**Hand-over after the visit: two-wheeled robot platform for school olympiads**

The customer supplies robotics clubs, which add their own sensors and programs before a contest. They want a two-wheeled platform that follows a black line, finds a drink can and knocks it off its mark. They expect to sell 300 a year.

- **Start box:** 250 x 250 mm and 150 mm high, wiring included. Mass is 1.2 kg at most.
- **Driving:** at least 0.4 m/s on a level board, turning on the spot. It must stop from full speed without its nose touching the floor.
- **Line:** black, 15 mm wide, on white.
- **Can:** empty, 0.33 l, 15 g, 115 mm tall. The robot must notice it anywhere from 150 to 700 mm ahead. It must push the can aside without turning itself, reaching at least 40 mm beyond its own front edge, in 2 s or less.
- **Children's hands:** somebody will grab the pusher while it moves, and its drive must survive. Somebody will also lean on the top with 100 N, and knock the distance sensor backwards with 20 N.
- **Controller:** the clubs teach on the Arduino Uno R3 (68.6 x 53.3 mm). Its USB socket must stay reachable on the finished robot.
- **Supply:** 7.4 V nominal, rechargeable. Batteries are changed between runs without tools.
- **Club accessories:** these have M3 holes on 10 mm centres and must bolt straight on.
- **Repairs:** teachers have screwdrivers, hexagon keys and small spanners, nothing more.
- **Surroundings:** dry school halls at room temperature.

How it is made, and by whom, is open.

---

Positions are from the middle of the axle: x across, y to the rear, heights from the floor. Left is as seen from the front.

## What the contest asks of the machine

The can hardly loads anything: 0.015 kg x 9.81 = 0.15 N. Hands set the strength: 100 N on top and 20 N on the distance sensor. A hard stop sets the balance. I design for 950 g.

## Decisions

**1. Two driven wheels and a ball at the tail.** Four driven wheels would scrub in every turn on the spot. A ball in front would protect the nose, but it would take the line sensors' place. So a 19 mm ball runs 101 mm behind the axle, and the two cells sit straight above it on the same two bolts. The cells can't lie flat between the motors, whose inner ends are 30 mm apart; the holder is 77 x 41 mm.

I estimate the centre of mass 22.5 mm behind the axle and 49 mm up. Its righting moment is 0.95 x 9.81 x 0.0225 = 0.21 N m. Both drives at rated torque brake with at most 2 x 0.09 / 0.0435 = 4.1 N, which tips the robot with 4.1 x 0.049 = 0.20 N m, only just less. Their peak torque, 0.29 N m each, would lift the tail, and clubs write their own programs. So the shield itself is to hold braking and reversing torque to 0.045 N m a wheel, which tips with only 0.10 N m: a motor coasts between pulses, and in reverse its current is cut at 1.8 x 0.045 / 0.29 = 0.28 A. Driven in reverse until it stands, the robot stops in about 190 mm, as the rotors behind their 47:1 gears act like another 1.9 kg.

**2. Two decks.** On one level, the cells (41 mm), motors (25), boards (69) and servo plate (33) take 168 mm of depth. In a 250 mm box that leaves 82 mm for line sensors, wiring and club parts. I put the heavy parts on a lower deck and the electronics on an upper one, 50.5 mm above it. The lower deck is a disc of 98 mm radius, cut away for the wheels, with 3.8 mm holes in 10 mm rows.

**3. Gearmotors lying just above the lower deck.** The tyres are 87 mm across. At 700 degrees/s (12.2 rad/s) they give 12.2 x 0.0435 = 0.53 m/s unloaded. The program holds them to that by their encoders, as a lightly loaded motor that coasts between pulses would run faster. Accelerating at 1 m/s² takes (0.95 + 1.9) x 1 x 0.0435 / 2 = 0.062 N m a wheel, against 0.09 rated. The axle is 13 mm above the deck, which clears the 12.5 mm gearbox radius by 0.5 mm. A brass hub joins the 4 mm shaft to the wheel's 12 mm hexagon.

Each motor hangs on a 3 mm PETG bracket bolted under the deck. With a hand at the deck's centre a wheel carries about 42 N, 18 mm outside the bracket: 42 x 18 / 45 mm³ = 17 MPa.

**4. A soft wire as the pusher.** Driving the robot into the can would lose the line. A rigid arm would pass a grab straight into the servo's gears. I use a standard servo with a 1.6 mm copper wire laced through a plywood disc.

- The hook reaches 90 mm from the pivot. The can needs 0.15 x 0.09 = 0.014 N m; the servo is rated at 0.35.
- The hook is 84 mm from the last hole in the disc, where the can bends the wire by 0.15 x 84 / 0.40 mm³, about 31 MPa. Soft copper yields near 70 MPa, so a grab bends the wire long before the servo's 1.1 N m peak.
- The program holds the swing to 125 degrees/s, because a faster blow would also bend it.

An open bay in the front of the upper deck clears the lacing on top of the disc.

**5. Line heads ahead, range sensor above.** Two reflective heads stand 20 mm apart, 81 mm ahead of the axle. Their boards lie on top of the deck. Close under them the lenses would be 24 mm up, which leaves too weak a signal, as such heads work to about 15 mm. So each head hangs clear of the deck's front edge on a stiff holder, 16.2 mm long and glued between head and board, with its lenses 11 mm up. Insulated wire inside the holder lengthens its leads. The heads' tips would touch at about 7.5 degrees of pitch, so two skids under the deck's front corners, 4.5 mm up, meet the floor first: at 4.8 degrees, with the tips still 3.7 mm up. One skid in the middle wouldn't do: the open bay leaves only the corners of the upper deck's front edge to lean on, and from there the robot would roll over it onto a head. The infrared rangefinder looks ahead at 110 mm, above the hook's top at 99 mm. Its angle bracket shares the left front post's screw.

**6. MOSFET bridges on a plug-in shield.** A bipolar driver chip can lose about 3.5 V at a stalled motor's current, nearly half the supply. Transistor bridges lose little. They, their current limits and fuses are specified but aren't in the model yet; they must be placed on the shield before release. The shield plugs onto the controller. A converter beside it makes 6 V for the servo.

**7. PVC sheet and brass posts.** Aluminium decks could short a board or a loose wire; 5 mm rigid PVC can't. M3 joints tightened to 0.25 N m pull about 420 N. A 7 mm washer spreads that over 27 mm² of sheet: about 15 MPa. Each post therefore has a washer at both ends.

## Making 300 sets

- **Decks, servo plate, rangefinder plate, spacers:** routed from 5 mm PVC sheet. The volume doesn't justify moulds, and laser-cut PVC gives off corrosive gas. Window corners have radii of 1.6 mm or more for the cutter.
- **Posts and hubs:** turned from brass hexagon, which keeps the flats that spanner and wheel need.
- **Motor brackets:** printed on their side, so that the layers run round the corner of the L.
- **Head holders, skids:** printed standing, in PETG too.
- **Arm disc, sensor spacers:** laser-cut 3 mm plywood.
- **Arm wire:** bent; its lacing is finished by hand through the disc.
- **Angle bracket:** laser-cut steel, bent once, zinc-plated.
- **Shield and line boards:** etched FR4, with their parts soldered on.
- **Bought:** gearmotors, glued wheels, servo and horn, ball unit, cells and holder, controller, converter, rangefinder, key module, switches, connectors, fasteners.

## Assembly, wiring and service

1. Bolt the brackets, motors, cell holder, ball unit, skids and line sensors to the lower deck.
2. Screw the servo and its two posts to their plate; set them on the deck over a foam pad.
3. On the bench, fit the boards, switches, rangefinder and four posts to the upper deck and solder its harness.
4. Fit the arm, and drive the horn's screw through the disc's bore.
5. Lower the upper deck, so that the post studs enter the lower one, and fit four nuts.
6. Plug in the shield, the leads and the keyed battery connector.
7. Fit hubs and wheels, then the cells.

The rear leads rise on both sides of the USB socket. Both line sensors' leads and the servo's pass through a long window in the upper deck. No wire crosses a moving joint. Cells lift 19 mm and come out at the back.

## Check against the brief

| Target | Verdict |
|---|---|
| 250 x 250 x 150 mm | Met: 226 wide, 212 long, about 135 over the wires, arm parked |
| 1.2 kg | Met: 950 g planned; adding up the parts gives about 1.04 kg |
| 0.4 m/s | 0.53 unloaded; loaded speed to be tested |
| Turning on the spot | Met: the wheels drive separately |
| Stop without nosing | Would hold with the shield's torque limit, not yet in the model: 0.10 against 0.21 N m; without it, only just at rated torque, 0.20, and not at peak. Full-speed stops to be tested |
| 15 mm line | Lenses 11 mm up, within the heads' range of about 15; to be tested |
| Can at 150 to 700 mm | Sensor covers 100 to 800; to be tested, as it looks only 5 mm below the can's top. It also looks ahead 45 mm left of the middle, past a 66 mm can on the centre line: it must move inward, or the robot must turn to search |
| 40 mm reach | Met: about 50 mm |
| Push in 2 s | Met: 180 degrees at 125 degrees/s takes 1.4 s; the can may topple, as the hook meets it above its middle. The robot doesn't turn: the can's 0.15 x 0.14 = 0.02 N m asks 0.005 N m of each wheel's drive |
| Grabbed pusher | Met for the wire, which bends at about 0.03 N m, against the servo's rated 0.35, and is straightened by hand; a hand on the disc itself stalls the servo: to be tested |
| 100 N on top | Spread across the middle, 9 MPa in the upper deck. All on a 10 mm left rail would give 70 MPa, above PVC's yield of about 50, so the rail is 28 mm wide: 70 x 10 / 28 = 25 MPa. A lean on either front corner of the upper deck tips the robot onto its skids, not its line heads. It acts at most 0.7 mm outside the line from wheel to skid, which is 0.07 N m against 0.82 from the robot's weight. One skid then takes up to (100 x 46.9 - 205) / 51.8 = 87 N. Beside the front post, where holes leave 16 mm of the lower deck's corner, that gives 87 x 20.5 / 67 mm³ = 27 MPa. A lean on a rear wing has no skid to catch it: it acts up to 45 mm outside the line from wheel to ball, where 9.3 x 54 / 45 = 11 N already tips the robot. Skids under the lower deck's rear wings must be added to catch it; what a tip breaks is to be tested. A hand on the shield's plugs, 36 mm above the deck, isn't worked out: they need a guard that takes the 100 N to the deck. At one side, level with the axle, the bracket sees about 35 MPa and the 4 mm motor shaft about 240: to be tested |
| 20 N on the sensor | 97 MPa in the steel strip, up to 147 at its screw hole, where DC01 can yield from 140; it may also turn on its single screw. The strip must become 2 mm thick (about 82 MPa there) and be held against turning, then be tested |
| Uno R3, USB reachable | Met: the 12 mm wide socket faces the rear, between leads about 19 mm apart |
| 7.4 V, cells changed without tools | Met: two 3.7 V cells in series, lifted out by hand |
| M3 on 10 mm centres | Met on the lower deck: 3.8 mm holes 10 mm apart, mostly free in four rows behind the motors |
| Hand tools only | Met: harness, line sensors, shield and cell holder, which are soldered, are stocked as ready-soldered spares, the harness with its switches. The one cable tie is releasable, as a plain one would have to be cut |
| Dry halls, room temperature | Met: rigid PVC, the first to soften, serves to about 60 °C |

One more trade-off: with both motors and the servo stalled, the draw can reach about 6 A. The battery fuse holds 5 A, so it may trip and must then cool.

## Before release

The changes and tests named above hold up the release, first of all the full-speed stops and the line at 11 mm. The soldered spares need only be ready for the first sale.

design.py (build123d, millimetres) builds the pieces and their assembly, and ends with product, the parts list, where each made piece names the folder of its shop programs. Its other words: bodies: what moves as one, the first standing still; joins: how the copies of a body hold; joints: a tree, each at 0 in the pose drawn; couples: gears, screws, belts and cables; rolls: how it runs on the floor; cables: drawn only; order: each copy with the way it comes from, and how far; show: about six seconds of the product at work; along: threaded on before the wire is fixed; yearly: how many are made in a year; spec: the ratings, loads, sizes and flows of such a product; drives: what moves each axis; tools: tool points with their payload. Part 1 of 3:

FILE: design.py
"""Two-wheeled olympiad robot platform: two routed decks, encoder gearmotors, a servo pusher arm, line and range sensors."""
from math import acos, asin, atan2, cos, degrees, pi, radians, sin, sqrt, tan

from build123d import *


# ---- Wheels: the axle lies along x, at y = 0
TYRE_R, TYRE_W, TRACK = 43.5, 32.6, 193
KNOB_H, KNOB_L, KNOB_ROWS, KNOB_STAGGER = 1.8, 3.8, 36, 0.9
CROWN_R, TYRE_WALL = 52, 2.5
MIDDLE_KNOB_AT, SHOULDER_KNOB_AT = 8, 13.5
RIM_W, RIM_BORE_R, RIM_SEAT_R, RIM_FLANGE_R, RIM_FLANGE_T = 32, 26.8, 28.8, 31.5, 1.5
BEAD_W, BEAD_RIB_R, BEAD_RIB_T, BEAD_FILLET = 2.5, 30.3, 1.4, 0.4
RIM_WEB_Z, RIM_WEB_T, RIM_BOSS_D, RIM_SOCKET_DEPTH, RIM_SPOKES, RIM_SPOKE_W = 4, 2.4, 17, 5.5, 6, 7
DRAFT = 1
LINER_W, LINER_D = 20, 76.5
HUB_AF, HUB_D, HUB_L, HUB_HEX_L, HUB_BORE = 12, 11, 18, 6, 4  # 12 mm model-car wheel hexagon
HUB_SET_Z, HUB_PLAY, HUB_CHAMFER, HUB_LEAD, SET_SCREW_DIP = 3.5, 0.15, 0.4, 1.2, 35
HUB_X = TRACK / 2 + RIM_WEB_Z - HUB_L

# ---- Decks
SHEET, PLY, NUT_T, LOCK_NUT_T = 5, 3, 2.4, 4
WASHER_D, WASHER_T, WHEEL_WASHER, SPRING_WASHER = 7, 0.5, (9, 0.8), (6.2, 0.8)
M3, M3_CLEAR, HOLE_D, GRID = 3, 3.4, 3.8, 10
CUTTER_R = 1.6  # inside corners of windows
AXLE_OVER_DECK, DECK_GAP, POST_AF, POST_CHAMFER = 13, 50.5, 5, 0.6
POST_L = DECK_GAP - 2 * WASHER_T
POST_THREAD, POST_DRILL, STUD_L, STUD_CHAMFER, RELIEF_D, RELIEF_W = 9, 10.5, 9.5, 0.4, 2.3, 1.5
LOWER_TOP = TYRE_R - AXLE_OVER_DECK
LOWER_Z = LOWER_TOP - SHEET
UPPER_Z = LOWER_TOP + DECK_GAP
UPPER_TOP = UPPER_Z + SHEET
DECK_R, DECK_Y, DECK_SIDE, WING_Y, LOWER_WING_Y = 98, 24, 63.5, 38.5, 43
TAB_X, TAB_HALF, TAB_FILLET = 77, 16, 9
WING_SWEEP = 15
POST_X, POST_PITCH = 55, 117
FRONT_POST_Y, REAR_POST_Y = DECK_Y - POST_PITCH / 2, DECK_Y + POST_PITCH / 2
POSTS = [(side * POST_X, y) for y in (FRONT_POST_Y, REAR_POST_Y) for side in (-1, 1)]
SLOT_R0, SLOT_R1, SLOT_STEP = 79, 94, 6
FAN_SLOTS = [k * SLOT_STEP for k in range(6)]
REAR_CORNER_SLOT, FIRST_WING_SLOT = 37, 49  # the front corners have no slot, as they carry the skids
WING_SLOTS = [FIRST_WING_SLOT + k * SLOT_STEP for k in range(5)]
RIM_ROW = 88.5
MOTOR_SLOT_Y, MOTOR_SLOT_L, TAB_SLOT_X, TAB_SLOT_L = -5, 15.5, 63, 10
CORNER_HOLES = [(60, -40), (54.5, -51), (69, -9), (69, 9)]
WINDOW, WINDOW_R = 25, 4
NOSE_Y, NOSE_R, BAY_X, BAY_Y, BAY_R = -43.5, 8, 44.5, -24.5, 4
REAR_BAY_Y = 57
UPPER_HOLES, UPPER_RIGHT_HOLES = [(55, -24.5), (55, 52.5), (64, 52.5), (55, 72.5), (48, 102)], [(55, 12.5), (55, 22.5)]
BOARD_WINDOW, CABLE_WINDOW = (-35.5, -2.5, -15, 31), (2.5, 11.5, -15, 44)  # x0, x1, y0, y1; the rail on the left is 28 wide
SPACER_D, PLY_SPACER_D = 9.5, 10

# ---- Gearmotor: GA25-370, z along its shaft from the gearbox face
MOTOR_X = TAB_X
GEARBOX_D, GEARBOX_L, FACE_T, BACK_T, BACK_SEAM, FACE_HOLES = 25, 21, 4.5, 3, 5.5, 17
BUSH_D, BUSH_OUT, SHAFT_D, SHAFT_L, FLAT_L, FLAT_AT = 7, 2.5, 3.96, 12.5, 8, 1.5
CAN_D, CAN_L, CAN_WALL, ROTOR_SHAFT_D = 24.4, 30.8, 0.8, 2
GEAR_M, MOTOR_PINION, GEAR_WHEEL, GEAR_PINION, OUTPUT_GEAR = 0.35, 12, 22, 10, 24  # 47:1
GEAR_Z, GEAR_STEP, GEAR_FACE, GEAR_L, GEAR_PIN_D, TIE_SCREW_R = -17.7, 2.4, 1.6, 4.2, 1.5, 9.2
GEAR_PIN_R = GEAR_M * (MOTOR_PINION + GEAR_WHEEL) / 2
GEAR_PIN_ANGLE = 2 * degrees(asin(GEAR_M * (GEAR_PINION + GEAR_WHEEL) / 4 / GEAR_PIN_R))
GEAR_PINS = [(GEAR_PIN_R * cos(radians(k * GEAR_PIN_ANGLE)), GEAR_PIN_R * sin(radians(k * GEAR_PIN_ANGLE))) for k in (-1, 0, 1)]
CAN_END = -GEARBOX_L - CAN_L
ENCODER_Z, ENCODER_D, MAGNET_D, MAGNET_Z, MAGNET_T = -53, 23, 14, -57.8, 4
BRACKET_T, BRACKET_W, BRACKET_R, BRACKET_FOOT, BRACKET_BOLT_X, BRACKET_BOLT_Y = 3, 30, 13, 33, 55, 11

# ---- Servo: standard size, origin under its output shaft
SERVO_X, SERVO_Y, PAD_T = 5.5, -48.5, 1.5
SERVO_L, SERVO_W, SERVO_OFFSET, SERVO_WALL = 40.5, 20, 10, 1.2
SERVO_SEAMS, SERVO_H, SERVO_HUMP, SERVO_BOSS = (5.5, 26.5), 36, 38, 40.3
EAR_SPAN, EAR_TOP, EAR_T, EAR_HOLES = 54, 30, 2.6, (48, 10)
SPLINE_D, SPLINE_TOP, SPLINE_TEETH = 5.9, 43.5, 25  # 25-tooth servo spline
SERVO_M, SERVO_WHEEL, SERVO_PINION, SERVO_GEAR_Z, SERVO_GEAR_STEP = 0.3, 54, 14, 26.8, 1.5  # 221:1
SERVO_CENTRES = SERVO_M * (SERVO_WHEEL + SERVO_PINION) / 2
SERVO_Z = LOWER_TOP + PAD_T
SERVO_MID = SERVO_X - SERVO_OFFSET
SERVO_PLATE_L, SERVO_PLATE_W, SERVO_PLAY = 61, 27, 0.2
SERVO_POST_L = PAD_T + EAR_TOP - 2 * WASHER_T
EAR_SCREWS, EAR_PILOT = [(side * EAR_HOLES[0] / 2, EAR_HOLES[1] / 2) for side in (-1, 1)], 2.4
SERVO_POSTS = [(-15, FRONT_POST_Y), (5, FRONT_POST_Y)]
HORN_R, HORN_T, HORN_HUB_D, HORN_HUB_H, HORN_ANGLE, HORN_SCREW_R = 19.5, 2.5, 8.5, 2.4, -28, 11
HORN_TOP = SERVO_Z + SPLINE_TOP + 2.2
HORN_FLOOR = 1.2
DISC_D, DISC_BORE, ARM_ANGLE = 28, 6, HORN_ANGLE + 45  # the disc's axes lie between the horn's arms
WIRE_D, SLEEVE_D, LACE_GAP = 1.6, 3.2, 0.05  # 1.6 mm solid installation wire
LACE_R, ARCH_R, SLEEVE_R, HOOK_R = WIRE_D, 3, 6, 15
LACE_UNDER, LACE_OVER, ARCH_Z = -WIRE_D / 2 - LACE_GAP, PLY + WIRE_D / 2 + LACE_GAP, 4.5
LACE_HOLE_D, LACE_HOLES = 2.8, [(0, 6.6), (6.2, -0.5), (10.7, -3), (10.7, 1.5), (-1, 11)]
LACE_END, LACE_RIM, ARM_BARE = (2.2, 8.8), (13, -8.1), 3.3
ARM_HOOK = [((-8.5, 16.6, LACE_UNDER), SLEEVE_R), ((-26, 16.6, LACE_UNDER), HOOK_R), ((-73, 15.5, 3), HOOK_R), ((-91, 37, 13.5), HOOK_R), ((-61, 51, 20), 0)]  # corners, and the radius at each

# ---- Ball support and cells: both at the deck's rear edge, on the same two bolts, so that the tail stays down in a stop
TAIL_HOLES, TAIL_SLOT = 50, 3 * SLOT_STEP
TAIL_Y = DECK_Y + TAIL_HOLES / 2 / tan(radians(TAIL_SLOT))
CASTER_BALL, CASTER_D, CASTER_FLANGE_D, CASTER_EAR_D, CASTER_FLANGE_T = 19, 31, 36, 12, 1.2
HOLDER_L, HOLDER_W, HOLDER_H, HOLDER_FLOOR, HOLDER_CORNER = 77, 41, 16, 2.5, 2
CELL_D, CELL_L, CELL_PITCH, BAY_D = 18.5, 68, 20, 18.8  # protected 18650
FUSE_BODY, FUSE_LEAD, FUSE_PITCH, FUSE_STAND = (14.3, 10.4, 3), 0.8, 5.1, 3
HOLDER_SCREWS = [(side * TAIL_HOLES / 2, 0) for side in (-1, 1)]
XT_W, XT_H, XT_KEY, XT_WALL, XT_PITCH, XT_PIN = 5.2, 10.2, 1.4, 0.7, 5, 2  # XT30 battery connector
XT_BODY, XT_NOSE, XT_PLUG_L, XT_CUP_D, XT_CUP_L = 7, 5.5, 10, 2.8, 3
TIE_X, TIE_Y, TIE_W, TIE_T, TIE_LEG = 4 * GRID, REAR_POST_Y - 2 * GRID, 2.5, 1, 3.6

# ---- Controller and motor shield: Arduino Uno R3 outline, X from the USB end, Y from the power header's edge
PCB, PITCH, PIN, PIN_HOLE, HEADER_H, SOCKET_H, PIN_OUT = 1.6, 2.54, 0.64, 1, 2.5, 8.5, 6
UNO_X, UNO_Y = -53.7, 51.5
UNO_OUTLINE = [(0, 0), (66.04, 0), (66.04, 2.54), (68.58, 5.08), (68.58, 37.85), (66.04, 40.39), (66.04, 51.82), (64.52, 53.34), (0, 53.34)]
UNO_HOLES, UNO_HOLE_D = [(66.04, 7.62), (66.04, 35.56), (13.97, 2.54), (15.24, 50.8)], 3.2
UNO_ROWS = {"power": (27.94, 2.54, 8), "analogue": (50.8, 2.54, 6), "low digital": (45.72, 50.8, 8), "high digital": (18.8, 50.8, 10)}  # first X, Y, ways
UNO_SCREWS = [(UNO_X + y, UNO_Y - x) for x, y in UNO_HOLES[:3]]
BOARD_Z = UPPER_TOP + SHEET
SHIELD_Z = BOARD_Z + PCB + SOCKET_H + HEADER_H
PORT_X, PORT_WAYS, ANALOGUE_PORT_Y, DIGITAL_PORT_Y = 48.26, 6, 6.35, 43.18  # signal, supply and ground rows
AUX_HEADER, JUMPERS = (38.1, 48.26), [(12.7, 3.2), (45.72, 40.1)]
TERMINAL_X, TERMINAL_PITCH, TERMINAL_L, TERMINAL_H = 5, 3.5, 9, 9.5
TERMINAL_PIN, TERMINAL_PIN_L, TERMINAL_HOLE = 0.9, 3.5, 1.2
SUPPLY_TERMINAL_Y, MOTOR_TERMINAL_Y = 13.8, 25.7  # all six pins come down between the controller's jack and its USB socket
JACK_Y, JACK_Z, JACK_W, JACK_H, JACK_BARREL = 7.65, 6.5, 9, 10.9, 8
PLUG_L, SHORT_PLUG_L, GRIP = 14, 8.5, 0.04

# ---- Converter, switches and key module
CONVERTER_X, CONVERTER_Y, CONVERTER_W, CONVERTER_L, CONVERTER_HOLES = 31, 15, 35.5, 66, (29.5, 60)
CONVERTER_SCREWS = [(CONVERTER_X + i * CONVERTER_HOLES[0] / 2, CONVERTER_Y + j * CONVERTER_HOLES[1] / 2) for j in (-1, 1) for i in (-1, 1)]
CONVERTER_TERMINAL_Y = 28.5
SWITCH_X, SWITCH_Y, TOGGLE_D, PUSH_D, BUSH_PLAY, PANEL_NUT_T = 60, 62, 6, 7, 0.3, 2
TOGGLE_WASHER = (12, TOGGLE_D + 0.2, 0.6)
TOGGLE_BODY, PUSH_BODY, SWITCH_FRAME_T = (13, 8, 4.7), (9.5, 9.5, 5), 1  # width, depth, pitch of the lugs
# KY-004 key module: origin at the rear one of its two holes, X away from the header, whose pins slope down toward the lead
KEY_SLOT, KEY_R, KEY_TURN, KEY_SPACER = WING_SLOTS[3], 85, 35, (7, 1.5)
KEY_PIN_Z, KEY_PIN_NECK, KEY_DROOP = 5, 3, 6
KEY_L, KEY_W, KEY_HOLE_PITCH, KEY_HOLE_INSET = 18.5, 15, 8, 3.2
KEY_HEADER, KEY_SWITCH = (-13.7, -KEY_HOLE_PITCH / 2), (-6.7, -KEY_HOLE_PITCH / 2)

# ---- Line sensors: origin at the screw, X toward the head
LINE_L, LINE_W, LINE_TAIL = 32, 14, 7.5
LINE_SENSORS = [(-3 * SLOT_STEP, 43), (2 * SLOT_STEP, -47)]  # slot, turn from straight ahead
LINE_HEADER_X, TRIMMER_AT, HEAD_X, HEAD_DROP = -5.8, (7.6, -3.1), 20, 16.2
HEAD_CLIP, HEAD_WIRE_D, HEAD_BORE = 3.2, 1.4, 1.8
SKID_D, SKID_L, SKID_SEAT, SKID_BORE = 14, 21, 7, 6.5  # they meet the floor before the heads do
TRIMMER_PINS, TRIMMER_HOLE = [(0, -PITCH), (PITCH, 0), (0, PITCH)], 0.8  # Bourns 3362P: end, wiper, end
# TCRT5000, lenses down: its bevelled end, with the emitting diode, lies toward +Y; anode and collector share the front side.
HEAD_SPAN, HEAD_BEVEL = 5.5, 1.6
HEAD_PINS = {"anode": (PITCH / 2, HEAD_SPAN / 2), "cathode": (-PITCH / 2, HEAD_SPAN / 2), "collector": (PITCH / 2, -HEAD_SPAN / 2), "emitter": (-PITCH / 2, -HEAD_SPAN / 2)}

# ---- Rangefinder: Sharp GP2Y0A21, X across, Y up, Z forward
RANGER_X, RANGER_Y, RANGER_Z = -45, -52, 110
RANGER_HOLES, RANGER_W, RANGER_H, RANGER_BASE, RANGER_DEPTH, RANGER_EAR_T = 37, 29.5, 13, 6.3, 13.5, 1.5
LENSES = (-10, 9.5)
RANGER_PLATE_DROP, RANGER_PLATE_FOOT, RANGER_PLATE_R, RANGER_BOLT_DROP = 16, 9.5, 4.3, 11.5
ANGLE_T, ANGLE_W, ANGLE_H, ANGLE_R, ANGLE_TAIL, ANGLE_CORNER = 1.5, 10, 12.5, 1.5, 5, 4
ANGLE_REACH, ANGLE_BOLT_Z = FRONT_POST_Y - RANGER_Y, RANGER_Z - RANGER_BOLT_DROP - BOARD_Z

UP, DOWN = (Align.CENTER, Align.CENTER, Align.MIN), (Align.CENTER, Align.CENTER, Align.MAX)


# ======================================================================== Helpers
def both_sides(points):
    return [(side * x, y) for x, y in points for side in (-1, 1)]


def on_deck(radius, angle):
    """A place on a deck, by its angle from straight ahead."""
    return radius * sin(radians(angle)), DECK_Y - radius * cos(radians(angle))


def corners(sketch, points):
    return [v for v in sketch.vertices() if any(abs(v.X - x) + abs(v.Y - y) < 0.01 for x, y in points)]


def block(x0, x1, y0, y1, z0, z1, mode=Mode.ADD):
    with Locations((x0, y0, z0)):
        Box(x1 - x0, y1 - y0, z1 - z0, align=Align.MIN, mode=mode)


def patch(x0, x1, y0, y1, mode=Mode.ADD):
    with Locations((x0, y0)):
        Rectangle(x1 - x0, y1 - y0, align=Align.MIN, mode=mode)


def rod(d, z0, z1, at=((0, 0),), mode=Mode.ADD):
    with Locations(*[(x, y, z0) for x, y in at]):
        Cylinder(d / 2, z1 - z0, align=UP, mode=mode)


def bore(d, z0, z1, at=((0, 0),)):
    rod(d, z0, z1, at, Mode.SUBTRACT)


def pins(at, z0, z1):
    with Locations(*[(x, y, z0) for x, y in at]):
        Box(PIN, PIN, z1 - z0, align=UP)


def contacts(at, z0, z1):
    """Sockets that grip a pin between two sprung faces."""
    with Locations(*[(x, y, z0) for x, y in at]):
        Box(PIN - GRIP, PIN, z1 - z0, align=UP, mode=Mode.SUBTRACT)


def row(ways, x=0, y=0):
    return [(x + k * PITCH, y) for k in range(ways)]


def across(ways, x=0, y=0, pitch=PITCH):
    return [(x, y + (k - (ways - 1) / 2) * pitch) for k in range(ways)]


def hexagon(af):
    with BuildSketch(mode=Mode.PRIVATE) as s:
        RegularPolygon(af / 2, 6, major_radius=False)
    return s.sketch


def turned(points):
    """A section of (radius, z) corners, to be revolved about z."""
    with BuildSketch(Plane.XZ, mode=Mode.PRIVATE) as s:
        Polygon(*points, align=None)
    return s.sketch


def teeth(module, count, z=0):
    """A spur gear of 20 degrees pressure angle, with a tooth on +x."""
    pitch_r = module * count / 2
    base_r = pitch_r * cos(radians(20))
    involute = lambda r: tan(acos(min(base_r / r, 1))) - acos(min(base_r / r, 1))
    flank = [(r, (pi / 2 - 0.25) / count + involute(pitch_r) - involute(r)) for r in (pitch_r - 1.25 * module, pitch_r, pitch_r + 0.95 * module)]
    outline = [(r, 2 * pi * k / count + side * a) for k in range(count) for side in (-1, 1) for r, a in flank[::-side]]
    with BuildSketch(Plane.XY.offset(z), mode=Mode.PRIVATE) as s:
        Polygon(*[(r * cos(a), r * sin(a)) for r, a in outline], align=None)
    return s.sketch


def train(turn, stages):
    """Each gear's turn so that its teeth mesh, from the output back; a stage is (wheel's place, teeth, pinion's place, teeth)."""
    turns = []
    for (ax, ay), wheel, (bx, by), pinion in stages:
        line = degrees(atan2(by - ay, bx - ax))
        turn = line + 180 - (turn - line) * wheel / pinion + 180 / pinion
        turns.append(turn)
    return turns


# ======================================================================== Decks and plates
def grid_row(y, first, last):
    return both_sides([((k + 0.5) * GRID, y) for k in range(first, last + 1)])


def rim_slots(angles):
    return sorted({side * a % 360 for a in angles for side in (-1, 1)})


LOWER_SLOTS = rim_slots([*FAN_SLOTS, *(180 - a for a in (*FAN_SLOTS, REAR_CORNER_SLOT, *WING_SLOTS))])
UPPER_SLOTS = rim_slots([180 - a for a in (REAR_CORNER_SLOT, *WING_SLOTS)])
MOTOR_SLOTS = grid_row(MOTOR_SLOT_Y, 0, 4)
TAB_SLOTS = both_sides([(TAB_SLOT_X, 0)])
BRACKET_BOLTS = both_sides([(BRACKET_BOLT_X, -BRACKET_BOLT_Y), (BRACKET_BOLT_X, BRACKET_BOLT_Y)])
RIM_HOLES = both_sides([(RIM_ROW * tan(radians(a + SLOT_STEP / 2)), DECK_Y + way * RIM_ROW) for way in (-1, 1) for a in FAN_SLOTS[:4]])
LOWER_ROWS = [(FRONT_POST_Y - GRID, 0, 3), (FRONT_POST_Y, 0, 5), (FRONT_POST_Y + GRID, 0, 5), (REAR_POST_Y - 5 * GRID, 2, 5), (REAR_POST_Y - 4 * GRID, 0, 5),
              (REAR_POST_Y - 3 * GRID, 0, 6), (TIE_Y, 0, 5), (REAR_POST_Y - GRID, 0, 5), (REAR_POST_Y, 0, 5), (REAR_POST_Y + GRID, 0, 3)]  # y, first and last column
LOWER_ODD_HOLES = RIM_HOLES + BRACKET_BOLTS + both_sides(CORNER_HOLES)
UPPER_DRILLED = POSTS + both_sides(UPPER_HOLES) + UPPER_RIGHT_HOLES + UNO_SCREWS + CONVERTER_SCREWS


def cut_rim_slots(angles):
    with Locations(*[Location(on_deck((SLOT_R0 + SLOT_R1) / 2, a), a + 90) for a in angles]):
        SlotCenterToCenter(SLOT_R1 - SLOT_R0, HOLE_D, mode=Mode.SUBTRACT)


def make_lower_deck():
    wheel_bay = [(DECK_SIDE, -DECK_R), (2 * TAB_X, -DECK_R), (2 * TAB_X, LOWER_WING_Y + TAB_X * tan(radians(WING_SWEEP))), (TAB_X, LOWER_WING_Y), (DECK_SIDE, LOWER_WING_Y)]
    with BuildPart() as deck:
        with BuildSketch() as plan:
            with Locations((0, DECK_Y)):
                Circle(DECK_R)
            for side in (-1, 1):
                Polygon(*[(side * x, y) for x, y in wheel_bay][::side], align=None, mode=Mode.SUBTRACT)
            Rectangle(2 * TAB_X, 2 * TAB_HALF)
            fillet(corners(plan, both_sides([(DECK_SIDE, -TAB_HALF), (DECK_SIDE, TAB_HALF)])), TAB_FILLET)
            fillet(corners(plan, both_sides([(DECK_SIDE, LOWER_WING_Y)])), BAY_R)
            with Locations((0, DECK_Y)):
                RectangleRounded(WINDOW, WINDOW, WINDOW_R, mode=Mode.SUBTRACT)
            cut_rim_slots(LOWER_SLOTS)
            with Locations(*MOTOR_SLOTS):
                SlotCenterToCenter(MOTOR_SLOT_L, HOLE_D, rotation=90, mode=Mode.SUBTRACT)
            with Locations(*TAB_SLOTS):
                SlotCenterToCenter(TAB_SLOT_L, HOLE_D, rotation=90, mode=Mode.SUBTRACT)
            with Locations(*[p for r in LOWER_ROWS for p in grid_row(*r)], *LOWER_ODD_HOLES):
                Circle(HOLE_D / 2, mode=Mode.SUBTRACT)
        extrude(amount=SHEET)
    return deck.part


def make_upper_deck():
    with BuildPart() as deck:
        with BuildSketch() as plan:
            with Locations((0, DECK_Y)):
                Circle(DECK_R)
            patch(-2 * DECK_R, 2 * DECK_R, -DECK_R, WING_Y, Mode.SUBTRACT)
            patch(-DECK_SIDE, DECK_SIDE, NOSE_Y, WING_Y)
            patch(-BAY_X, BAY_X, -DECK_R, BAY_Y, Mode.SUBTRACT)
            patch(-BAY_X, BAY_X, REAR_BAY_Y, 2 * DECK_R, Mode.SUBTRACT)
            fillet(corners(plan, both_sides([(DECK_SIDE, NOSE_Y)])), NOSE_R)
            fillet(corners(plan, both_sides([(BAY_X, BAY_Y), (BAY_X, REAR_BAY_Y), (DECK_SIDE, WING_Y)])), BAY_R)
            fillet(plan.vertices().group_by(Axis.Y)[-1], BAY_R / 2)
            with BuildSketch(mode=Mode.SUBTRACT) as windows:
                patch(*BOARD_WINDOW)
                patch(*CABLE_WINDOW)
                with Locations(*UNO_SCREWS[:2]):
                    Circle(SPACER_D / 2 - 0.5, mode=Mode.SUBTRACT)
                fillet([v for v in windows.vertices() if v.Y in (BOARD_WINDOW[2], BOARD_WINDOW[3], CABLE_WINDOW[3])], CUTTER_R)
            cut_rim_slots(UPPER_SLOTS)
            with Locations(*UPPER_DRILLED):
                Circle(HOLE_D / 2, mode=Mode.SUBTRACT)
            for x, d in ((SWITCH_X, TOGGLE_D), (-SWITCH_X, PUSH_D)):
                with Locations((x, SWITCH_Y)):
                    Circle((d + BUSH_PLAY) / 2, mode=Mode.SUBTRACT)
        extrude(amount=SHEET)
    return deck.part


SERVO_PLATE_HOLES = [(x, -y) for x, y in EAR_SCREWS] + [(x - SERVO_MID, y - SERVO_Y) for x, y in SERVO_POSTS]


def make_servo_plate():
    """Its window locates the servo, whose ears are screwed to its underside."""
    (left, back), (right, _) = SERVO_PLATE_HOLES[-2:]
    tongue = (left - SHEET, right + SHEET, 0, back + SHEET)
    with BuildPart() as plate:
        with BuildSketch() as plan:
            RectangleRounded(SERVO_PLATE_L, SERVO_PLATE_W, 3)
            patch(*tongue)
            fillet(corners(plan, [(x, y) for x in tongue[:2] for y in (SERVO_PLATE_W / 2, tongue[3])]), 2)
            RectangleRounded(SERVO_L + 2 * SERVO_PLAY, SERVO_W + 2 * SERVO_PLAY, CUTTER_R, mode=Mode.SUBTRACT)
            with Locations(*SERVO_PLATE_HOLES):
                Circle(M3_CLEAR / 2, mode=Mode.SUBTRACT)
            with Locations(*EAR_SCREWS):
                Circle(EAR_PILOT / 2, mode=Mode.SUBTRACT)
        extrude(amount=SHEET)
    return plate.part


RANGER_PLATE_HOLES = both_sides([(RANGER_HOLES / 2, 0), (RANGER_X + POST_X, -RANGER_BOLT_DROP)])


def make_ranger_plate():
    with BuildPart() as plate:
        with BuildSketch() as plan:
            Polygon((-RANGER_HOLES / 2, 0), (-RANGER_PLATE_FOOT, RANGER_PLATE_R - RANGER_PLATE_DROP), (RANGER_PLATE_FOOT, RANGER_PLATE_R - RANGER_PLATE_DROP), (RANGER_HOLES / 2, 0), align=None)
            offset(amount=RANGER_PLATE_R)
            Rectangle(RANGER_W, RANGER_H + 1)
            fillet(corners(plan, both_sides([(RANGER_W / 2, RANGER_PLATE_R)])), CUTTER_R)
            with Locations(*RANGER_PLATE_HOLES):
                Circle(M3_CLEAR / 2, mode=Mode.SUBTRACT)
        extrude(amount=SHEET)
    return plate.part


def ring(outside, inside, height):
    with BuildPart() as part:
        with BuildSketch():
            Circle(outside / 2)
            Circle(inside / 2, mode=Mode.SUBTRACT)
        extrude(amount=height)
    return part.part


def make_spacer():
    return ring(SPACER_D, M3_CLEAR, SHEET)


def make_sensor_spacer():
    return ring(PLY_SPACER_D, M3_CLEAR, PLY)


def post(length):
    """Hexagon bar with an M3 stud at its foot and an M3 hole at its top; origin on the shoulder."""
    core_r, land_r = (M3 - 0.5) / 2, POST_AF / 2 - 0.1
    foot = [(0, -STUD_L), (M3 / 2 - STUD_CHAMFER, -STUD_L), (M3 / 2, STUD_CHAMFER - STUD_L), (M3 / 2, -RELIEF_W), (RELIEF_D / 2, -RELIEF_W), (RELIEF_D / 2, 0),
            (land_r, 0), (land_r + POST_CHAMFER, POST_CHAMFER)]
    top = [(land_r + POST_CHAMFER, POST_CHAMFER), (land_r, 0), (M3 / 2 + 0.15, 0), (M3 / 2, 0.15), (M3 / 2, POST_THREAD), (core_r, POST_THREAD), (core_r, POST_DRILL),
           (0, POST_DRILL + core_r * tan(radians(31)))]
    with BuildPart() as part:
        with BuildSketch(Plane.XY.offset(-STUD_L)):
            RegularPolygon(POST_AF / 2, 6, major_radius=False)
        extrude(amount=STUD_L + length)
        revolve(turned(foot + [(r, length - depth) for r, depth in top]), Axis.Z, mode=Mode.INTERSECT)
    return part.part


def make_deck_post():
    return post(POST_L)


def make_servo_post():
    return post(SERVO_POST_L)


def make_motor_bracket():
    """Origin on the gearbox face, z along the shaft, y up; the foot reaches under the lower deck."""
    seat = -AXLE_OVER_DECK - SHEET
    with BuildPart() as bracket:
        with BuildSketch() as upright:
            patch(-BRACKET_W / 2, BRACKET_W / 2, seat - BRACKET_T, BRACKET_R)
            fillet(upright.vertices().group_by(Axis.Y)[-1], BRACKET_R)
        extrude(amount=BRACKET_T)
        block(-BRACKET_W / 2, BRACKET_W / 2, seat - BRACKET_T, seat, -BRACKET_FOOT, 0)
        fillet(bracket.edges().filter_by(Axis.X).group_by(Axis.Y)[0].sort_by(Axis.Z)[-1], BRACKET_T - 0.2)
        bore(BUSH_D + 0.3, 0, BRACKET_T)
        bore(M3_CLEAR, 0, BRACKET_T, both_sides([(FACE_HOLES / 2, 0)]))
        with BuildSketch(Plane.XZ.offset(-seat)):
            with Locations(*both_sides([(BRACKET_BOLT_Y, BRACKET_BOLT_X - MOTOR_X)])):
                Circle(M3_CLEAR / 2)
        extrude(amount=BRACKET_T, mode=Mode.SUBTRACT)
    return bracket.part


def make_head_holder():
    """Origin on the line board's underside; the head's clips sit in the slot across its foot."""
    with BuildPart() as holder:
        block(-2.9, 2.9, -5.1, 5.1, -HEAD_DROP, 0)
        block(-2.9, 2.9, -0.85, 0.85, -HEAD_DROP, HEAD_CLIP + 0.1 - HEAD_DROP, Mode.SUBTRACT)
        bore(HEAD_BORE, -HEAD_DROP, 0, HEAD_PINS.values())
    return holder.part


def make_skid():
    """Origin on the face that meets the deck, z toward the floor; its screw's head sits deep in the bore."""
    with BuildPart() as skid:
        rod(SKID_D, 0, SKID_L)
        fillet(skid.edges().sort_by(Axis.Z)[-1], 3)
        bore(M3_CLEAR, 0, SKID_SEAT)
        bore(SKID_BORE, SKID_SEAT, SKID_L)
    return skid.part


def make_angle_bracket():
    """Origin under its foot, on the post's axis."""
    front = -ANGLE_REACH - ANGLE_T
    with BuildPart() as angle:
        with BuildSketch(Plane.YZ) as side:
            patch(front, ANGLE_TAIL, 0, ANGLE_T)
            patch(front, -ANGLE_REACH, 0, ANGLE_H)
            fillet(corners(side, [(front, 0)]), ANGLE_R + ANGLE_T)
            fillet(corners(side, [(-ANGLE_REACH, ANGLE_T)]), ANGLE_R)
        extrude(amount=ANGLE_W / 2, both=True)
        fillet(angle.edges().filter_by(Axis.Y).group_by(Axis.Z)[-1] + angle.edges().filter_by(Axis.Z).group_by(Axis.Y)[-1], ANGLE_CORNER)
        bore(M3_CLEAR, 0, ANGLE_T)
        with Locations(Plane.XZ.offset(ANGLE_REACH) * Pos(0, ANGLE_BOLT_Z)):
            bore(M3_CLEAR, 0, ANGLE_T)
    return angle.part


# ======================================================================== Wheel: z outward from the middle of the tyre
def make_hub():
    neck = HUB_L - HUB_HEX_L
    with BuildPart() as hub:
        extrude(hexagon(HUB_AF), HUB_L)
        revolve(turned([(HUB_BORE / 2 + 0.3, 0), (HUB_D / 2 - HUB_CHAMFER, 0), (HUB_D / 2, HUB_CHAMFER), (HUB_D / 2, neck - 0.4), (HUB_D / 2 + 0.12, neck - 0.12), (HUB_D / 2 + 0.4, neck),
                        (HUB_AF / 2 + 1, neck), (HUB_AF / 2 + 1, HUB_L - HUB_LEAD), (HUB_AF / 2 + 1 - HUB_LEAD, HUB_L), (HUB_BORE / 2 + 0.3, HUB_L), (HUB_BORE / 2, HUB_L - 0.3),
                        (HUB_BORE / 2, 0.3)]), Axis.Z, mode=Mode.INTERSECT)
        with Locations(Plane.YZ * Pos(0, HUB_SET_Z)):
            bore(M3, 0, HUB_D)
    return hub.part


# Rim, tyre and liner are a model-car wheel, bought ready glued.
BEAD_OUT = RIM_W / 2 - RIM_FLANGE_T
BEAD_IN = BEAD_OUT - BEAD_W


def rim_outside():
    """Flanges, bead channels and barrel, from the inner face to the outer."""
    half = [(RIM_SEAT_R, BEAD_IN - BEAD_RIB_T), (BEAD_RIB_R, BEAD_IN - BEAD_RIB_T + 0.15), (BEAD_RIB_R, BEAD_IN - 0.15), (RIM_SEAT_R, BEAD_IN),
            (RIM_SEAT_R, BEAD_OUT), (RIM_FLANGE_R, BEAD_OUT + 0.25), (RIM_FLANGE_R, RIM_W / 2)]
    return [(r, -z) for r, z in reversed(half)] + half


def make_rim():
    web_top, slope = RIM_WEB_Z + RIM_WEB_T, tan(radians(DRAFT))
    inner_mouth, outer_mouth = RIM_BORE_R + slope * (RIM_W / 2 + RIM_WEB_Z), RIM_BORE_R + slope * (RIM_W / 2 - web_top)
    boss_end = RIM_WEB_Z - RIM_SOCKET_DEPTH
    with BuildPart() as rim:
        with BuildSketch(Plane.XZ) as section:
            Polygon(*rim_outside(), (outer_mouth, RIM_W / 2), (RIM_BORE_R, web_top), (0, web_top), (0, boss_end), (RIM_BOSS_D / 2 - 0.1, boss_end),
                    (RIM_BOSS_D / 2, RIM_WEB_Z), (RIM_BORE_R, RIM_WEB_Z), (inner_mouth, -RIM_W / 2), align=None)
            fillet([v for v in section.vertices() if v.X > 1 and RIM_WEB_Z - 0.1 < v.Y < web_top + 0.1], RIM_WEB_T / 4)
            fillet(corners(section, [(r, z) for r, z in rim_outside() if r == RIM_SEAT_R]), BEAD_FILLET)
        revolve(axis=Axis.Z)
        with BuildSketch(Plane.XY.offset(RIM_WEB_Z)) as windows:
            Circle(RIM_BORE_R - 2)
            Circle(RIM_BOSS_D / 2 + 2, mode=Mode.SUBTRACT)
            with PolarLocations(RIM_BORE_R / 2, RIM_SPOKES):
                Rectangle(RIM_BORE_R, RIM_SPOKE_W, mode=Mode.SUBTRACT)
            fillet(windows.vertices(), 1.5)
        extrude(amount=RIM_WEB_T, mode=Mode.SUBTRACT)
        with BuildSketch(Plane.XY.offset(RIM_WEB_Z)):
            RegularPolygon((HUB_AF + HUB_PLAY) / 2, 6, major_radius=False)
        extrude(amount=-RIM_SOCKET_DEPTH, taper=-DRAFT / 2, mode=Mode.SUBTRACT)
        with Locations((0, 0, boss_end)):
            Cone(HUB_AF / 2 + 1.2, HUB_AF / 2, 1.2, align=UP, mode=Mode.SUBTRACT)
        bore(4.5, RIM_WEB_Z, web_top)
    return rim.part


CARCASS_R = TYRE_R - KNOB_H


def crown(z, depth=0):
    """The carcass's radius at z, or that of the surface depth below it."""
    return CARCASS_R - CROWN_R + sqrt((CROWN_R - depth) ** 2 - z * z)


def tyre_section():
    """The carcass from bead to bead."""
    half, room = TYRE_W / 2, TYRE_W / 2 - TYRE_WALL
    outer = [(crown(half), half), (RIM_FLANGE_R + 1.5, half), (RIM_FLANGE_R + 0.1, half - 0.6), (RIM_FLANGE_R + 0.1, BEAD_OUT + 0.25), (RIM_SEAT_R, BEAD_OUT), (RIM_SEAT_R, BEAD_IN)]
    inner = [(RIM_SEAT_R, BEAD_IN), (RIM_FLANGE_R - 0.3, BEAD_IN), (RIM_FLANGE_R + 2, room), (crown(room, TYRE_WALL), room)]
    with BuildSketch(Plane.XZ, mode=Mode.PRIVATE) as section:
        with BuildLine():
            for wall, depth in ((outer, 0), (inner[::-1], TYRE_WALL)):
                mirrored = [(r, -z) for r, z in wall]
                ThreePointArc(wall[0], (crown(0, depth), 0), mirrored[0])
                Polyline(*wall)
                Polyline(*mirrored)
        make_face()
        fillet(corners(section, [(r, side * z) for r, z in (outer[0], inner[-1]) for side in (-1, 1)]), 1.5)
        fillet([v for v in section.vertices() if abs(v.X - RIM_SEAT_R) < 0.01], BEAD_FILLET)
    return section.sketch


def knob(turn, z, outline, hand):
    """The top face of a knob; outline has x across the tread and y along it."""
    lean = asin(z / CROWN_R)
    normal = Vector(cos(lean), 0, sin(lean))
    seat = Rot(Z=turn) * Location(Plane(Vector(crown(z), 0, z) + normal * KNOB_H, (-sin(lean), 0, cos(lean)), normal))
    return seat * Face(Wire.make_polygon([(hand * x, y) for x, y in outline][::hand]))


def knobs():
    """Five rows: twin blocks down the middle, pairs of arrowheads beside them, long and short blocks on the shoulders."""
    step, h = 360 / KNOB_ROWS, KNOB_L / 2
    whole = lambda half: half + [(-x, -y) for x, y in half]
    twin = whole([(3.3, h), (0.5, h), (0.5, 0.6), (-0.5, 0.6), (-0.5, h), (-3.3, h)])
    arrows = whole([(0.1, 0.7), (-0.3, 2.9), (-2.9, 2.9), (-2.9, -0.1), (-0.9, -0.3)])
    tops = []
    for k in range(KNOB_ROWS):
        hand = 1 if k % 2 else -1
        tops.append(knob(k * step, hand * KNOB_STAGGER, twin, 1))
        for side in (-1, 1):
            tops.append(knob((k + 0.5) * step, side * MIDDLE_KNOB_AT, arrows, hand * side))
            tops.append(knob(k * step, side * SHOULDER_KNOB_AT, oblong(-2.4 if hand == side else -1.4, 1.9, -h, h), side))
    return tops


def make_tyre():
    with BuildPart() as tyre:
        revolve(tyre_section(), Axis.Z)
        extrude(knobs(), -KNOB_H - 1)
    return tyre.part


def make_tyre_liner():
    return ring(LINER_D, 2 * RIM_SEAT_R, LINER_W)


# ======================================================================== Pusher arm: origin under the disc, on the servo's axis
DISC_SCREWS = [(way * HORN_SCREW_R * cos(radians(HORN_ANGLE + 90 - ARM_ANGLE)), way * HORN_SCREW_R * sin(radians(HORN_ANGLE + 90 - ARM_ANGLE))) for way in (-1, 1)]


def make_arm_disc():
    with BuildPart() as disc:
        with BuildSketch():
            Circle(DISC_D / 2)
            Circle(DISC_BORE / 2, mode=Mode.SUBTRACT)
            with Locations(*LACE_HOLES):
                Circle(LACE_HOLE_D / 2, mode=Mode.SUBTRACT)
            with Locations(*DISC_SCREWS):
                Circle(1.2, mode=Mode.SUBTRACT)
        extrude(amount=PLY)
    return disc.part


def stitch(up, down, z=LACE_OVER, radius=LACE_R):
    """The corners of one strand: up at one place, over the disc, and down at the other."""
    return [((*up, LACE_UNDER), LACE_R), ((*up, z), radius), ((*down, z), radius), ((*down, LACE_UNDER), LACE_R)]


def arm_path():
    """The wire's centre line, straights and bends by turns, from the laced end to the tip of the hook."""
    bends = [*stitch(*LACE_HOLES[:2]), *stitch(LACE_RIM, LACE_HOLES[2]), *stitch(*LACE_HOLES[3:], ARCH_Z, ARCH_R), *ARM_HOOK]
    here, edges = Vector(*LACE_END, LACE_UNDER), []
    for (corner, radius), (following, _) in zip(bends, bends[1:]):
        corner = Vector(corner)
        before, after = (corner - here).normalized(), (Vector(following) - corner).normalized()
        setback = radius * tan(radians(before.get_angle(after)) / 2)
        start, stop = corner - before * setback, corner + after * setback
        edges += [Edge.make_line(here, start), Edge.make_tangent_arc(start, before, stop)]
        here = stop
    return [*edges, Edge.make_line(here, ARM_HOOK[-1][0])]


def sleeve_path():
    """The insulation starts at the disc's rim."""
    first, *others = arm_path()[1 - 2 * len(ARM_HOOK):]
    return [Edge.make_line(first @ 0 + (first % 0) * ARM_BARE, first @ 1), *others]


def swept(edges, outside, inside=0):
    with BuildPart() as part:
        with BuildSketch(Plane(edges[0] @ 0, z_dir=edges[0] % 0)):
            Circle(outside / 2)
            if inside:
                Circle(inside / 2, mode=Mode.SUBTRACT)
        sweep(path=Wire(edges))
    return part.part


def make_arm_wire():
    return swept(arm_path(), WIRE_D)


def make_arm_sleeve():
    return swept(sleeve_path(), SLEEVE_D, WIRE_D - GRIP / 2)


# ======================================================================== Circuit boards
def bare_board(outline, screw_holes, *pin_holes):
    """Pin holes come as (diameter, places)."""
    with BuildPart() as board:
        with BuildSketch():
            Polygon(*outline, align=None)
            for d, places in ((UNO_HOLE_D, screw_holes), *pin_holes):
                with Locations(*places):
                    Circle(d / 2, mode=Mode.SUBTRACT)
        extrude(amount=PCB)
    return board.part


def oblong(x0, x1, y0, y1):
    return [(x0, y0), (x1, y0), (x1, y1), (x0, y1)]


def moved(points, x, y):
    return [(x + u, y + v) for u, v in points]


PORT_ROWS = [(PORT_X, y + k * PITCH) for y in (ANALOGUE_PORT_Y, DIGITAL_PORT_Y) for k in range(3)]
SUPPLY_PINS, MOTOR_PINS = across(2, TERMINAL_X, SUPPLY_TERMINAL_Y, TERMINAL_PITCH), across(4, TERMINAL_X, MOTOR_TERMINAL_Y, TERMINAL_PITCH)
LINE_OUTLINE = oblong(-LINE_TAIL, LINE_L - LINE_TAIL, -LINE_W / 2, LINE_W / 2)


def make_motor_shield():
    rows = [*UNO_ROWS.values(), *((*at, PORT_WAYS) for at in PORT_ROWS), (*AUX_HEADER, 3), *((*at, 2) for at in JUMPERS)]
    return bare_board(UNO_OUTLINE, UNO_HOLES[:2], (PIN_HOLE, [p for x, y, ways in rows for p in row(ways, x, y)]), (TERMINAL_HOLE, SUPPLY_PINS + MOTOR_PINS))


def make_line_board():
    return bare_board(LINE_OUTLINE, [(0, 0)], (PIN_HOLE, across(4, LINE_HEADER_X) + moved(HEAD_PINS.values(), HEAD_X, 0)), (TRIMMER_HOLE, moved(TRIMMER_PINS, *TRIMMER_AT)))


def make_button_board():
    outline = moved(oblong(-KEY_L, 0, -KEY_W / 2, KEY_W / 2), KEY_HOLE_INSET, -KEY_HOLE_PITCH / 2)
    return bare_board(outline, [(0, 0), (0, -KEY_HOLE_PITCH)], (PIN_HOLE, across(3, *KEY_HEADER)))


# ======================================================================== Bought: parts on the boards
def make_pin_header(ways, tail=PCB + 1):
    with BuildPart() as header:
        with Locations(*row(ways)):
            Box(PITCH, PITCH - 0.1, HEADER_H, align=UP)
        pins(row(ways), -tail, HEADER_H + PIN_OUT)
    return header.part


ANGLE_PIN_Z = HEADER_H + PITCH / 2 + 0.2


def make_angle_header(ways):
    with BuildPart() as header:
        Box(PITCH, ways * PITCH, HEADER_H, align=UP)
        contacts(across(ways), 0, HEADER_H)
    return header.part


def make_angle_pin(height=ANGLE_PIN_Z, neck=PITCH / 2, droop=0):
    """Neck: from the bend to where the plug's mouth stands."""
    with BuildPart() as pin:
        with BuildLine(Plane.XZ) as path:
            reach = neck + PIN_OUT
            FilletPolyline((0, -PCB - 1), (0, height), (-reach * cos(radians(droop)), height - reach * sin(radians(droop))), radius=PIN)
        with BuildSketch(Plane.XY.offset(-PCB - 1)):
            Rectangle(PIN, PIN)
        sweep(path=path.wire())
    return pin.part


def make_plug(ways, length=PLUG_L):
    """Crimp housing for 2.54 mm pins; it stands on its mouth."""
    with BuildPart() as plug:
        Box(PITCH - 0.04, ways * PITCH - 0.04, length, align=UP)
        contacts(across(ways), 0, PIN_OUT + 0.3)
        with Locations(*[(PITCH / 2, y, length * 0.45) for _, y in across(ways)]):
            Box(0.6, 1.4, length * 0.4, mode=Mode.SUBTRACT)
    return plug.part


def make_jumper():
    with BuildPart() as jumper:
        block(-PITCH / 2, 1.5 * PITCH, -1.2, 1.2, 0, 6.5)
        contacts(row(2), 0, PIN_OUT + 0.2)
    return jumper.part


def make_spring_terminal(ways):
    poles, half = across(ways, pitch=TERMINAL_PITCH), ways * TERMINAL_PITCH / 2 + 0.7
    with BuildPart() as terminal:
        block(-TERMINAL_L / 2, TERMINAL_L / 2, -half, half, 0, TERMINAL_H)
        with Locations(*[(1, y, TERMINAL_H) for _, y in poles]):
            Box(5, TERMINAL_PITCH - 0.6, 2.7, align=UP)
        block(0.5, 1.5, -half, half, TERMINAL_H + 2, TERMINAL_H + 2.7, Mode.SUBTRACT)  # a driver's notch in each key
        with Locations(Location((-TERMINAL_L / 2, 0, 3.5), (0, 90, 0))):
            bore(2.4, 0, 3, poles)
        rod(TERMINAL_PIN, -TERMINAL_PIN_L, 0, poles)
    return terminal.part


def make_trimmer():
    with BuildPart() as trimmer:
        Box(6.8, 7, 4.8, align=UP)
        bore(3.2, 4.5, 4.8)
        with Locations((0, 0, 4.5)):
            Box(2.6, 0.6, 1.4, mode=Mode.SUBTRACT)
            Box(0.6, 2.6, 1.4, mode=Mode.SUBTRACT)
        with Locations((0, 0, 4.8)):
            with PolarLocations(2.3, 11, 30, 330):  # dial ticks
                Box(0.8, 0.25, 0.3, mode=Mode.SUBTRACT)
        with GridLocations(2.4, 7, 2, 2):
            Box(1, 0.6, 4.8, align=UP, mode=Mode.SUBTRACT)
        rod(0.5, -PCB - 0.8, 0, TRIMMER_PINS)
    return trimmer.part


def make_line_head():
    """TCRT5000 on lengthened leads; origin on the board's underside, from which it hangs on its holder."""
    bottom = -HEAD_DROP - 4.4
    with BuildPart() as head:
        block(-2.9, 2.9, -5.1, 5.1, bottom, -HEAD_DROP)
        chamfer(head.edges().filter_by(Axis.Z).group_by(Axis.Y)[-1], HEAD_BEVEL)
        block(-2.9, 2.9, -0.5, 0.5, bottom - 2.2, bottom)
        with Locations(*[(0, y, bottom - 0.4) for y in (-2.5, 2.5)]):
            Sphere(1.5)
        with Locations(*[(x, 0, -HEAD_DROP) for x in (-2.4, 2.4)]):
            Box(1, 1.5, HEAD_CLIP, align=UP)
        rod(HEAD_WIRE_D, -HEAD_DROP, 0, HEAD_PINS.values())  # insulated as far as the board
        rod(0.7, -HEAD_DROP, PCB + 0.6, HEAD_PINS.values())
    return head.part


# ======================================================================== Bought: controller and converter
def make_controller_board():
    return bare_board(UNO_OUTLINE, UNO_HOLES)


def make_socket(ways):
    with BuildPart() as socket:
        block(-PITCH / 2, (ways - 0.5) * PITCH, -PITCH / 2, PITCH / 2, 0, SOCKET_H)
        contacts(row(ways), SOCKET_H - PIN_OUT - 0.5, SOCKET_H)
    return socket.part


def make_usb_socket():
    with BuildPart() as usb:
        block(-6.3, 10, 32.1, 44.1, 0, 10.6)
        block(-6.3, 2, 33.9, 42.3, 1.6, 9.3, Mode.SUBTRACT)
        with Locations((10, 38.1, 4), (10, 38.1, 7.5)):
            Box(0.6, 6.5, 1, mode=Mode.SUBTRACT)
    return usb.part


def make_power_jack():
    with BuildPart() as jack:
        block(-1.8, 1.7, JACK_Y - JACK_W / 2, JACK_Y + JACK_W / 2, 0, JACK_H)
        block(1.7, 11.1, JACK_Y - JACK_W / 2, JACK_Y + JACK_W / 2, 0, JACK_Z)
        with Locations(Location((-1.8, JACK_Y, JACK_Z), (0, 90, 0))):
            rod(JACK_BARREL, 0, 12.9)
            bore(6.3, 0, 9)
            rod(2, 1.5, 9)
    return jack.part

def make_controller_chip():
    with BuildPart() as chip:
        block(28.9, 64.4, 11.4, 21.4, 0, 4)
        block(29.2, 64.1, 13, 19.8, 4, 7.6)
        with Locations((46.65, 16.4, 4)):
            with GridLocations(PITCH, 7.4, 14, 2):  # legs
                Box(1.4, 0.6, 2, align=UP)
        bore(2, 7, 7.6, [(64.1, 16.4)])
    return chip.part


def make_programming_header():
    with BuildPart() as header:
        block(62.3, 67.4, 24.1, 31.7, 0, HEADER_H)
        pins(across(3, 63.6, 27.9) + across(3, 63.6 + PITCH, 27.9), HEADER_H, HEADER_H + PIN_OUT)
    return header.part


def make_converter_board():
    return bare_board(oblong(-CONVERTER_W / 2, CONVERTER_W / 2, -CONVERTER_L / 2, CONVERTER_L / 2), moved(CONVERTER_SCREWS, -CONVERTER_X, -CONVERTER_Y))


def make_screw_terminal():
    """Two poles at 5 mm, mouths toward -y."""
    with BuildPart() as terminal:
        with BuildSketch(Plane.YZ):
            Polygon((-3.8, 0), (3.8, 0), (3.8, 6.5), (2.6, 10), (-2.6, 10), (-3.8, 6.5), align=None)
        extrude(amount=5.1, both=True)
        bore(3.6, 8, 10, both_sides([(2.5, 0)]))
        rod(3.1, 8, 9.5, both_sides([(2.5, 0)]))  # screw heads
        with Locations(*[(x, 0, 9.5) for x in (-2.5, 2.5)]):
            Box(0.6, 3.2, 1.4, mode=Mode.SUBTRACT)
        with Locations(*[(x, -3.8, 3.3) for x in (-2.5, 2.5)]):
            Box(3.6, 5, 4.6, mode=Mode.SUBTRACT)
    return terminal.part


def make_capacitor():
    with BuildPart() as capacitor:
        rod(10, 0, 10.3)
        fillet(capacitor.edges().sort_by(Axis.Z)[-1], 0.6)
        Box(10.3, 10.3, 1.2, align=UP)
    return capacitor.part


def make_display():
    with BuildPart() as display:
        Box(14, 22.5, 7.2, align=UP)
        with BuildSketch(Plane.XY.offset(7.2)):  # the windows of three digits
            with GridLocations(0, 7.5, 1, 3):
                with GridLocations(4.2, 0, 3, 1):
                    Rectangle(0.8, 3.2)
                with GridLocations(4.2, 4.4, 2, 2):
                    Rectangle(3.4, 0.8)
        extrude(amount=-0.3, mode=Mode.SUBTRACT)
    return display.part


def make_choke():
    with BuildPart() as choke:
        with BuildSketch():
            RectangleRounded(12, 12, 2)
        extrude(amount=6.5)
        rod(10, 6.5, 7)
    return choke.part


def make_regulator():
    with BuildPart() as regulator:
        Box(8.6, 10, 4.4, align=UP)
        with Locations(*[(-6, y) for _, y in across(5, pitch=1.7)]):
            Box(3.6, 0.8, 2.4, align=UP)
    return regulator.part


def make_long_trimmer():
    with BuildPart() as trimmer:
        Box(4.8, 9.5, 10, align=UP)
        rod(2.2, 10, 11.5, [(-1, -3.3)])
        with Locations((-1, -3.3, 11.5)):
            Box(2.4, 0.5, 1.4, mode=Mode.SUBTRACT)
    return trimmer.part


def make_tact_switch():
    with BuildPart() as switch:
        Box(6, 6, 3.6, align=UP)
        rod(3.5, 3.6, 5)
        rod(1, 3.6, 3.9, both_sides([(2.1, -2.1), (2.1, 2.1)]))  # the cover's stakes
    return switch.part


# ======================================================================== Bought: panel switches, origin on the deck's top
def make_switch_body(width, depth, lug_pitch):
    with BuildPart() as body:
        block(-width / 2, width / 2, -depth / 2, depth / 2, -SHEET - 8, -SHEET - SWITCH_FRAME_T)
        with Locations(*[(x, 0, -SHEET - 8) for x in (-lug_pitch / 2, lug_pitch / 2)]):
            Box(0.8, 2, 4, align=DOWN)
    return body.part


def make_toggle_lever():
    with BuildPart() as lever:
        with Locations((0, 0, -SHEET)):
            Box(*TOGGLE_BODY[:2], SWITCH_FRAME_T, align=DOWN)
        rod(TOGGLE_D, -SHEET, 4)
        with Locations(Location((0, 0, 3), (-8, 0, 0))):
            Cone(1.1, 1.4, 10.5, align=UP)
            with Locations((0, 0, 10.3)):
                Sphere(1.45)
    return lever.part


def make_button_bush():
    with BuildPart() as bush:
        rod(PUSH_BODY[0], -SHEET - SWITCH_FRAME_T, -SHEET)
        rod(PUSH_D, -SHEET, 3)
    return bush.part


def make_button_cap():
    with BuildPart() as cap:
        rod(3.5, 3, 4.5)
        rod(6.4, 4.5, 9)
        fillet(cap.edges().sort_by(Axis.Z)[-1], 1)
    return cap.part


def make_nut(d, af, height):
    with BuildPart() as nut:
        extrude(hexagon(af), height)
        revolve(turned([(d / 2, 0), (af / 2, 0), (af * 0.58, af * 0.05), (af * 0.58, height - af * 0.05), (af / 2, height), (d / 2, height)]), Axis.Z, mode=Mode.INTERSECT)
    return nut.part


def make_washer_nut():
    """M3 nut with a captive washer; origin under the washer."""
    with BuildPart() as nut:
        add(ring(WASHER_D, M3 + 0.2, WASHER_T))
        with Locations((0, 0, WASHER_T)):
            add(make_nut(M3, 5.5, NUT_T))
    return nut.part


def make_lock_nut():
    with BuildPart() as nut:
        add(make_nut(M3, 5.5, NUT_T))
        rod(5.3, NUT_T, LOCK_NUT_T)
        fillet(nut.edges().sort_by(Axis.Z)[-1], 0.7)
        bore(M3, 0, LOCK_NUT_T)
    return nut.part


# ======================================================================== Bought: rangefinder
RANGER_SOCKET = (-4.9, 4.9, -12.5, -RANGER_H / 2, 1.2, 6)


def make_rangefinder():
    with BuildPart() as case:
        with BuildSketch():
            SlotCenterToCenter(RANGER_HOLES, 7.5)
        extrude(amount=RANGER_EAR_T)
        Box(RANGER_W, RANGER_H, RANGER_BASE, align=UP)
        Box(RANGER_W, 8.4, RANGER_DEPTH, align=UP)
        bore(3.2, 0, RANGER_EAR_T, both_sides([(RANGER_HOLES / 2, 0)]))
        bore(6.2, RANGER_DEPTH - 3, RANGER_DEPTH, [(LENSES[0], 0)])
        block(-2, RANGER_W / 2 - 1, -3.4, 3.4, RANGER_DEPTH - 3, RANGER_DEPTH, Mode.SUBTRACT)
        bore(1.2, RANGER_DEPTH - 0.3, RANGER_DEPTH, [(-4.3, 2)])
    return case.part


def make_lens():
    with BuildPart() as lens:
        rod(5.6, 0, 2.7)
        fillet(lens.edges().sort_by(Axis.Z)[-1], 2.3)
    return lens.part


def make_ranger_board():
    with BuildPart() as board:
        block(-4.9, 6.3, -12.4, -RANGER_H / 2, 0, RANGER_SOCKET[4])
    return board.part


def make_ranger_socket():
    x0, x1, y0, y1, z0, z1 = RANGER_SOCKET
    with BuildPart() as socket:
        block(x0 + 0.9, x1 - 0.9, y0, y1, z0, z1)
        block(-3.4, 3.4, y0, y0 + 4, z0 + 0.6, z1 - 0.7, Mode.SUBTRACT)
        block(-0.8, 0.8, y0, y0 + 4, z1 - 0.7, z1, Mode.SUBTRACT)
    return socket.part


def make_ranger_plug():
    x0, x1, y0, y1, z0, z1 = RANGER_SOCKET
    with BuildPart() as plug:
        block(-3.4 - GRIP / 2, 3.4 + GRIP / 2, y0, y0 + 4, z0 + 0.6, z1 - 0.7)
        block(-0.6, 0.6, y0, y0 + 4, z1 - 0.7, z1)
        block(-4, 4, y0 - 2, y0, z0 + 0.3, z1)
    return plug.part


# ======================================================================== Bought: gearmotor
TIE_SCREWS = across(2, pitch=2 * TIE_SCREW_R)


def make_gearbox_face():
    with BuildPart() as face:
        rod(GEARBOX_D, -FACE_T, 0)
        chamfer(face.edges().filter_by(GeomType.CIRCLE), 0.25)
        bore(BUSH_D, -FACE_T, 0)
        bore(M3, -FACE_T, 0, both_sides([(FACE_HOLES / 2, 0)]))
        bore(GEAR_PIN_D, -FACE_T, -FACE_T + 1.5, GEAR_PINS)
        bore(2, -FACE_T, 0, TIE_SCREWS)
        bore(3.6, -1.6, 0, TIE_SCREWS)
    return face.part


def make_gearbox_cup():
    r, seam = GEARBOX_D / 2, BACK_SEAM - GEARBOX_L
    with BuildPart() as cup:
        revolve(turned([(3, -GEARBOX_L), (r - 0.3, -GEARBOX_L), (r, 0.3 - GEARBOX_L), (r, seam - 0.2), (r - 0.25, seam), (r, seam + 0.2), (r, -FACE_T),
                        (r - 0.8, -FACE_T), (r - 0.8, BACK_T - GEARBOX_L), (3, BACK_T - GEARBOX_L)]), Axis.Z)
        bore(GEAR_PIN_D, 1 - GEARBOX_L, BACK_T - GEARBOX_L, GEAR_PINS)
        bore(2, -GEARBOX_L, BACK_T - GEARBOX_L, TIE_SCREWS)
    return cup.part
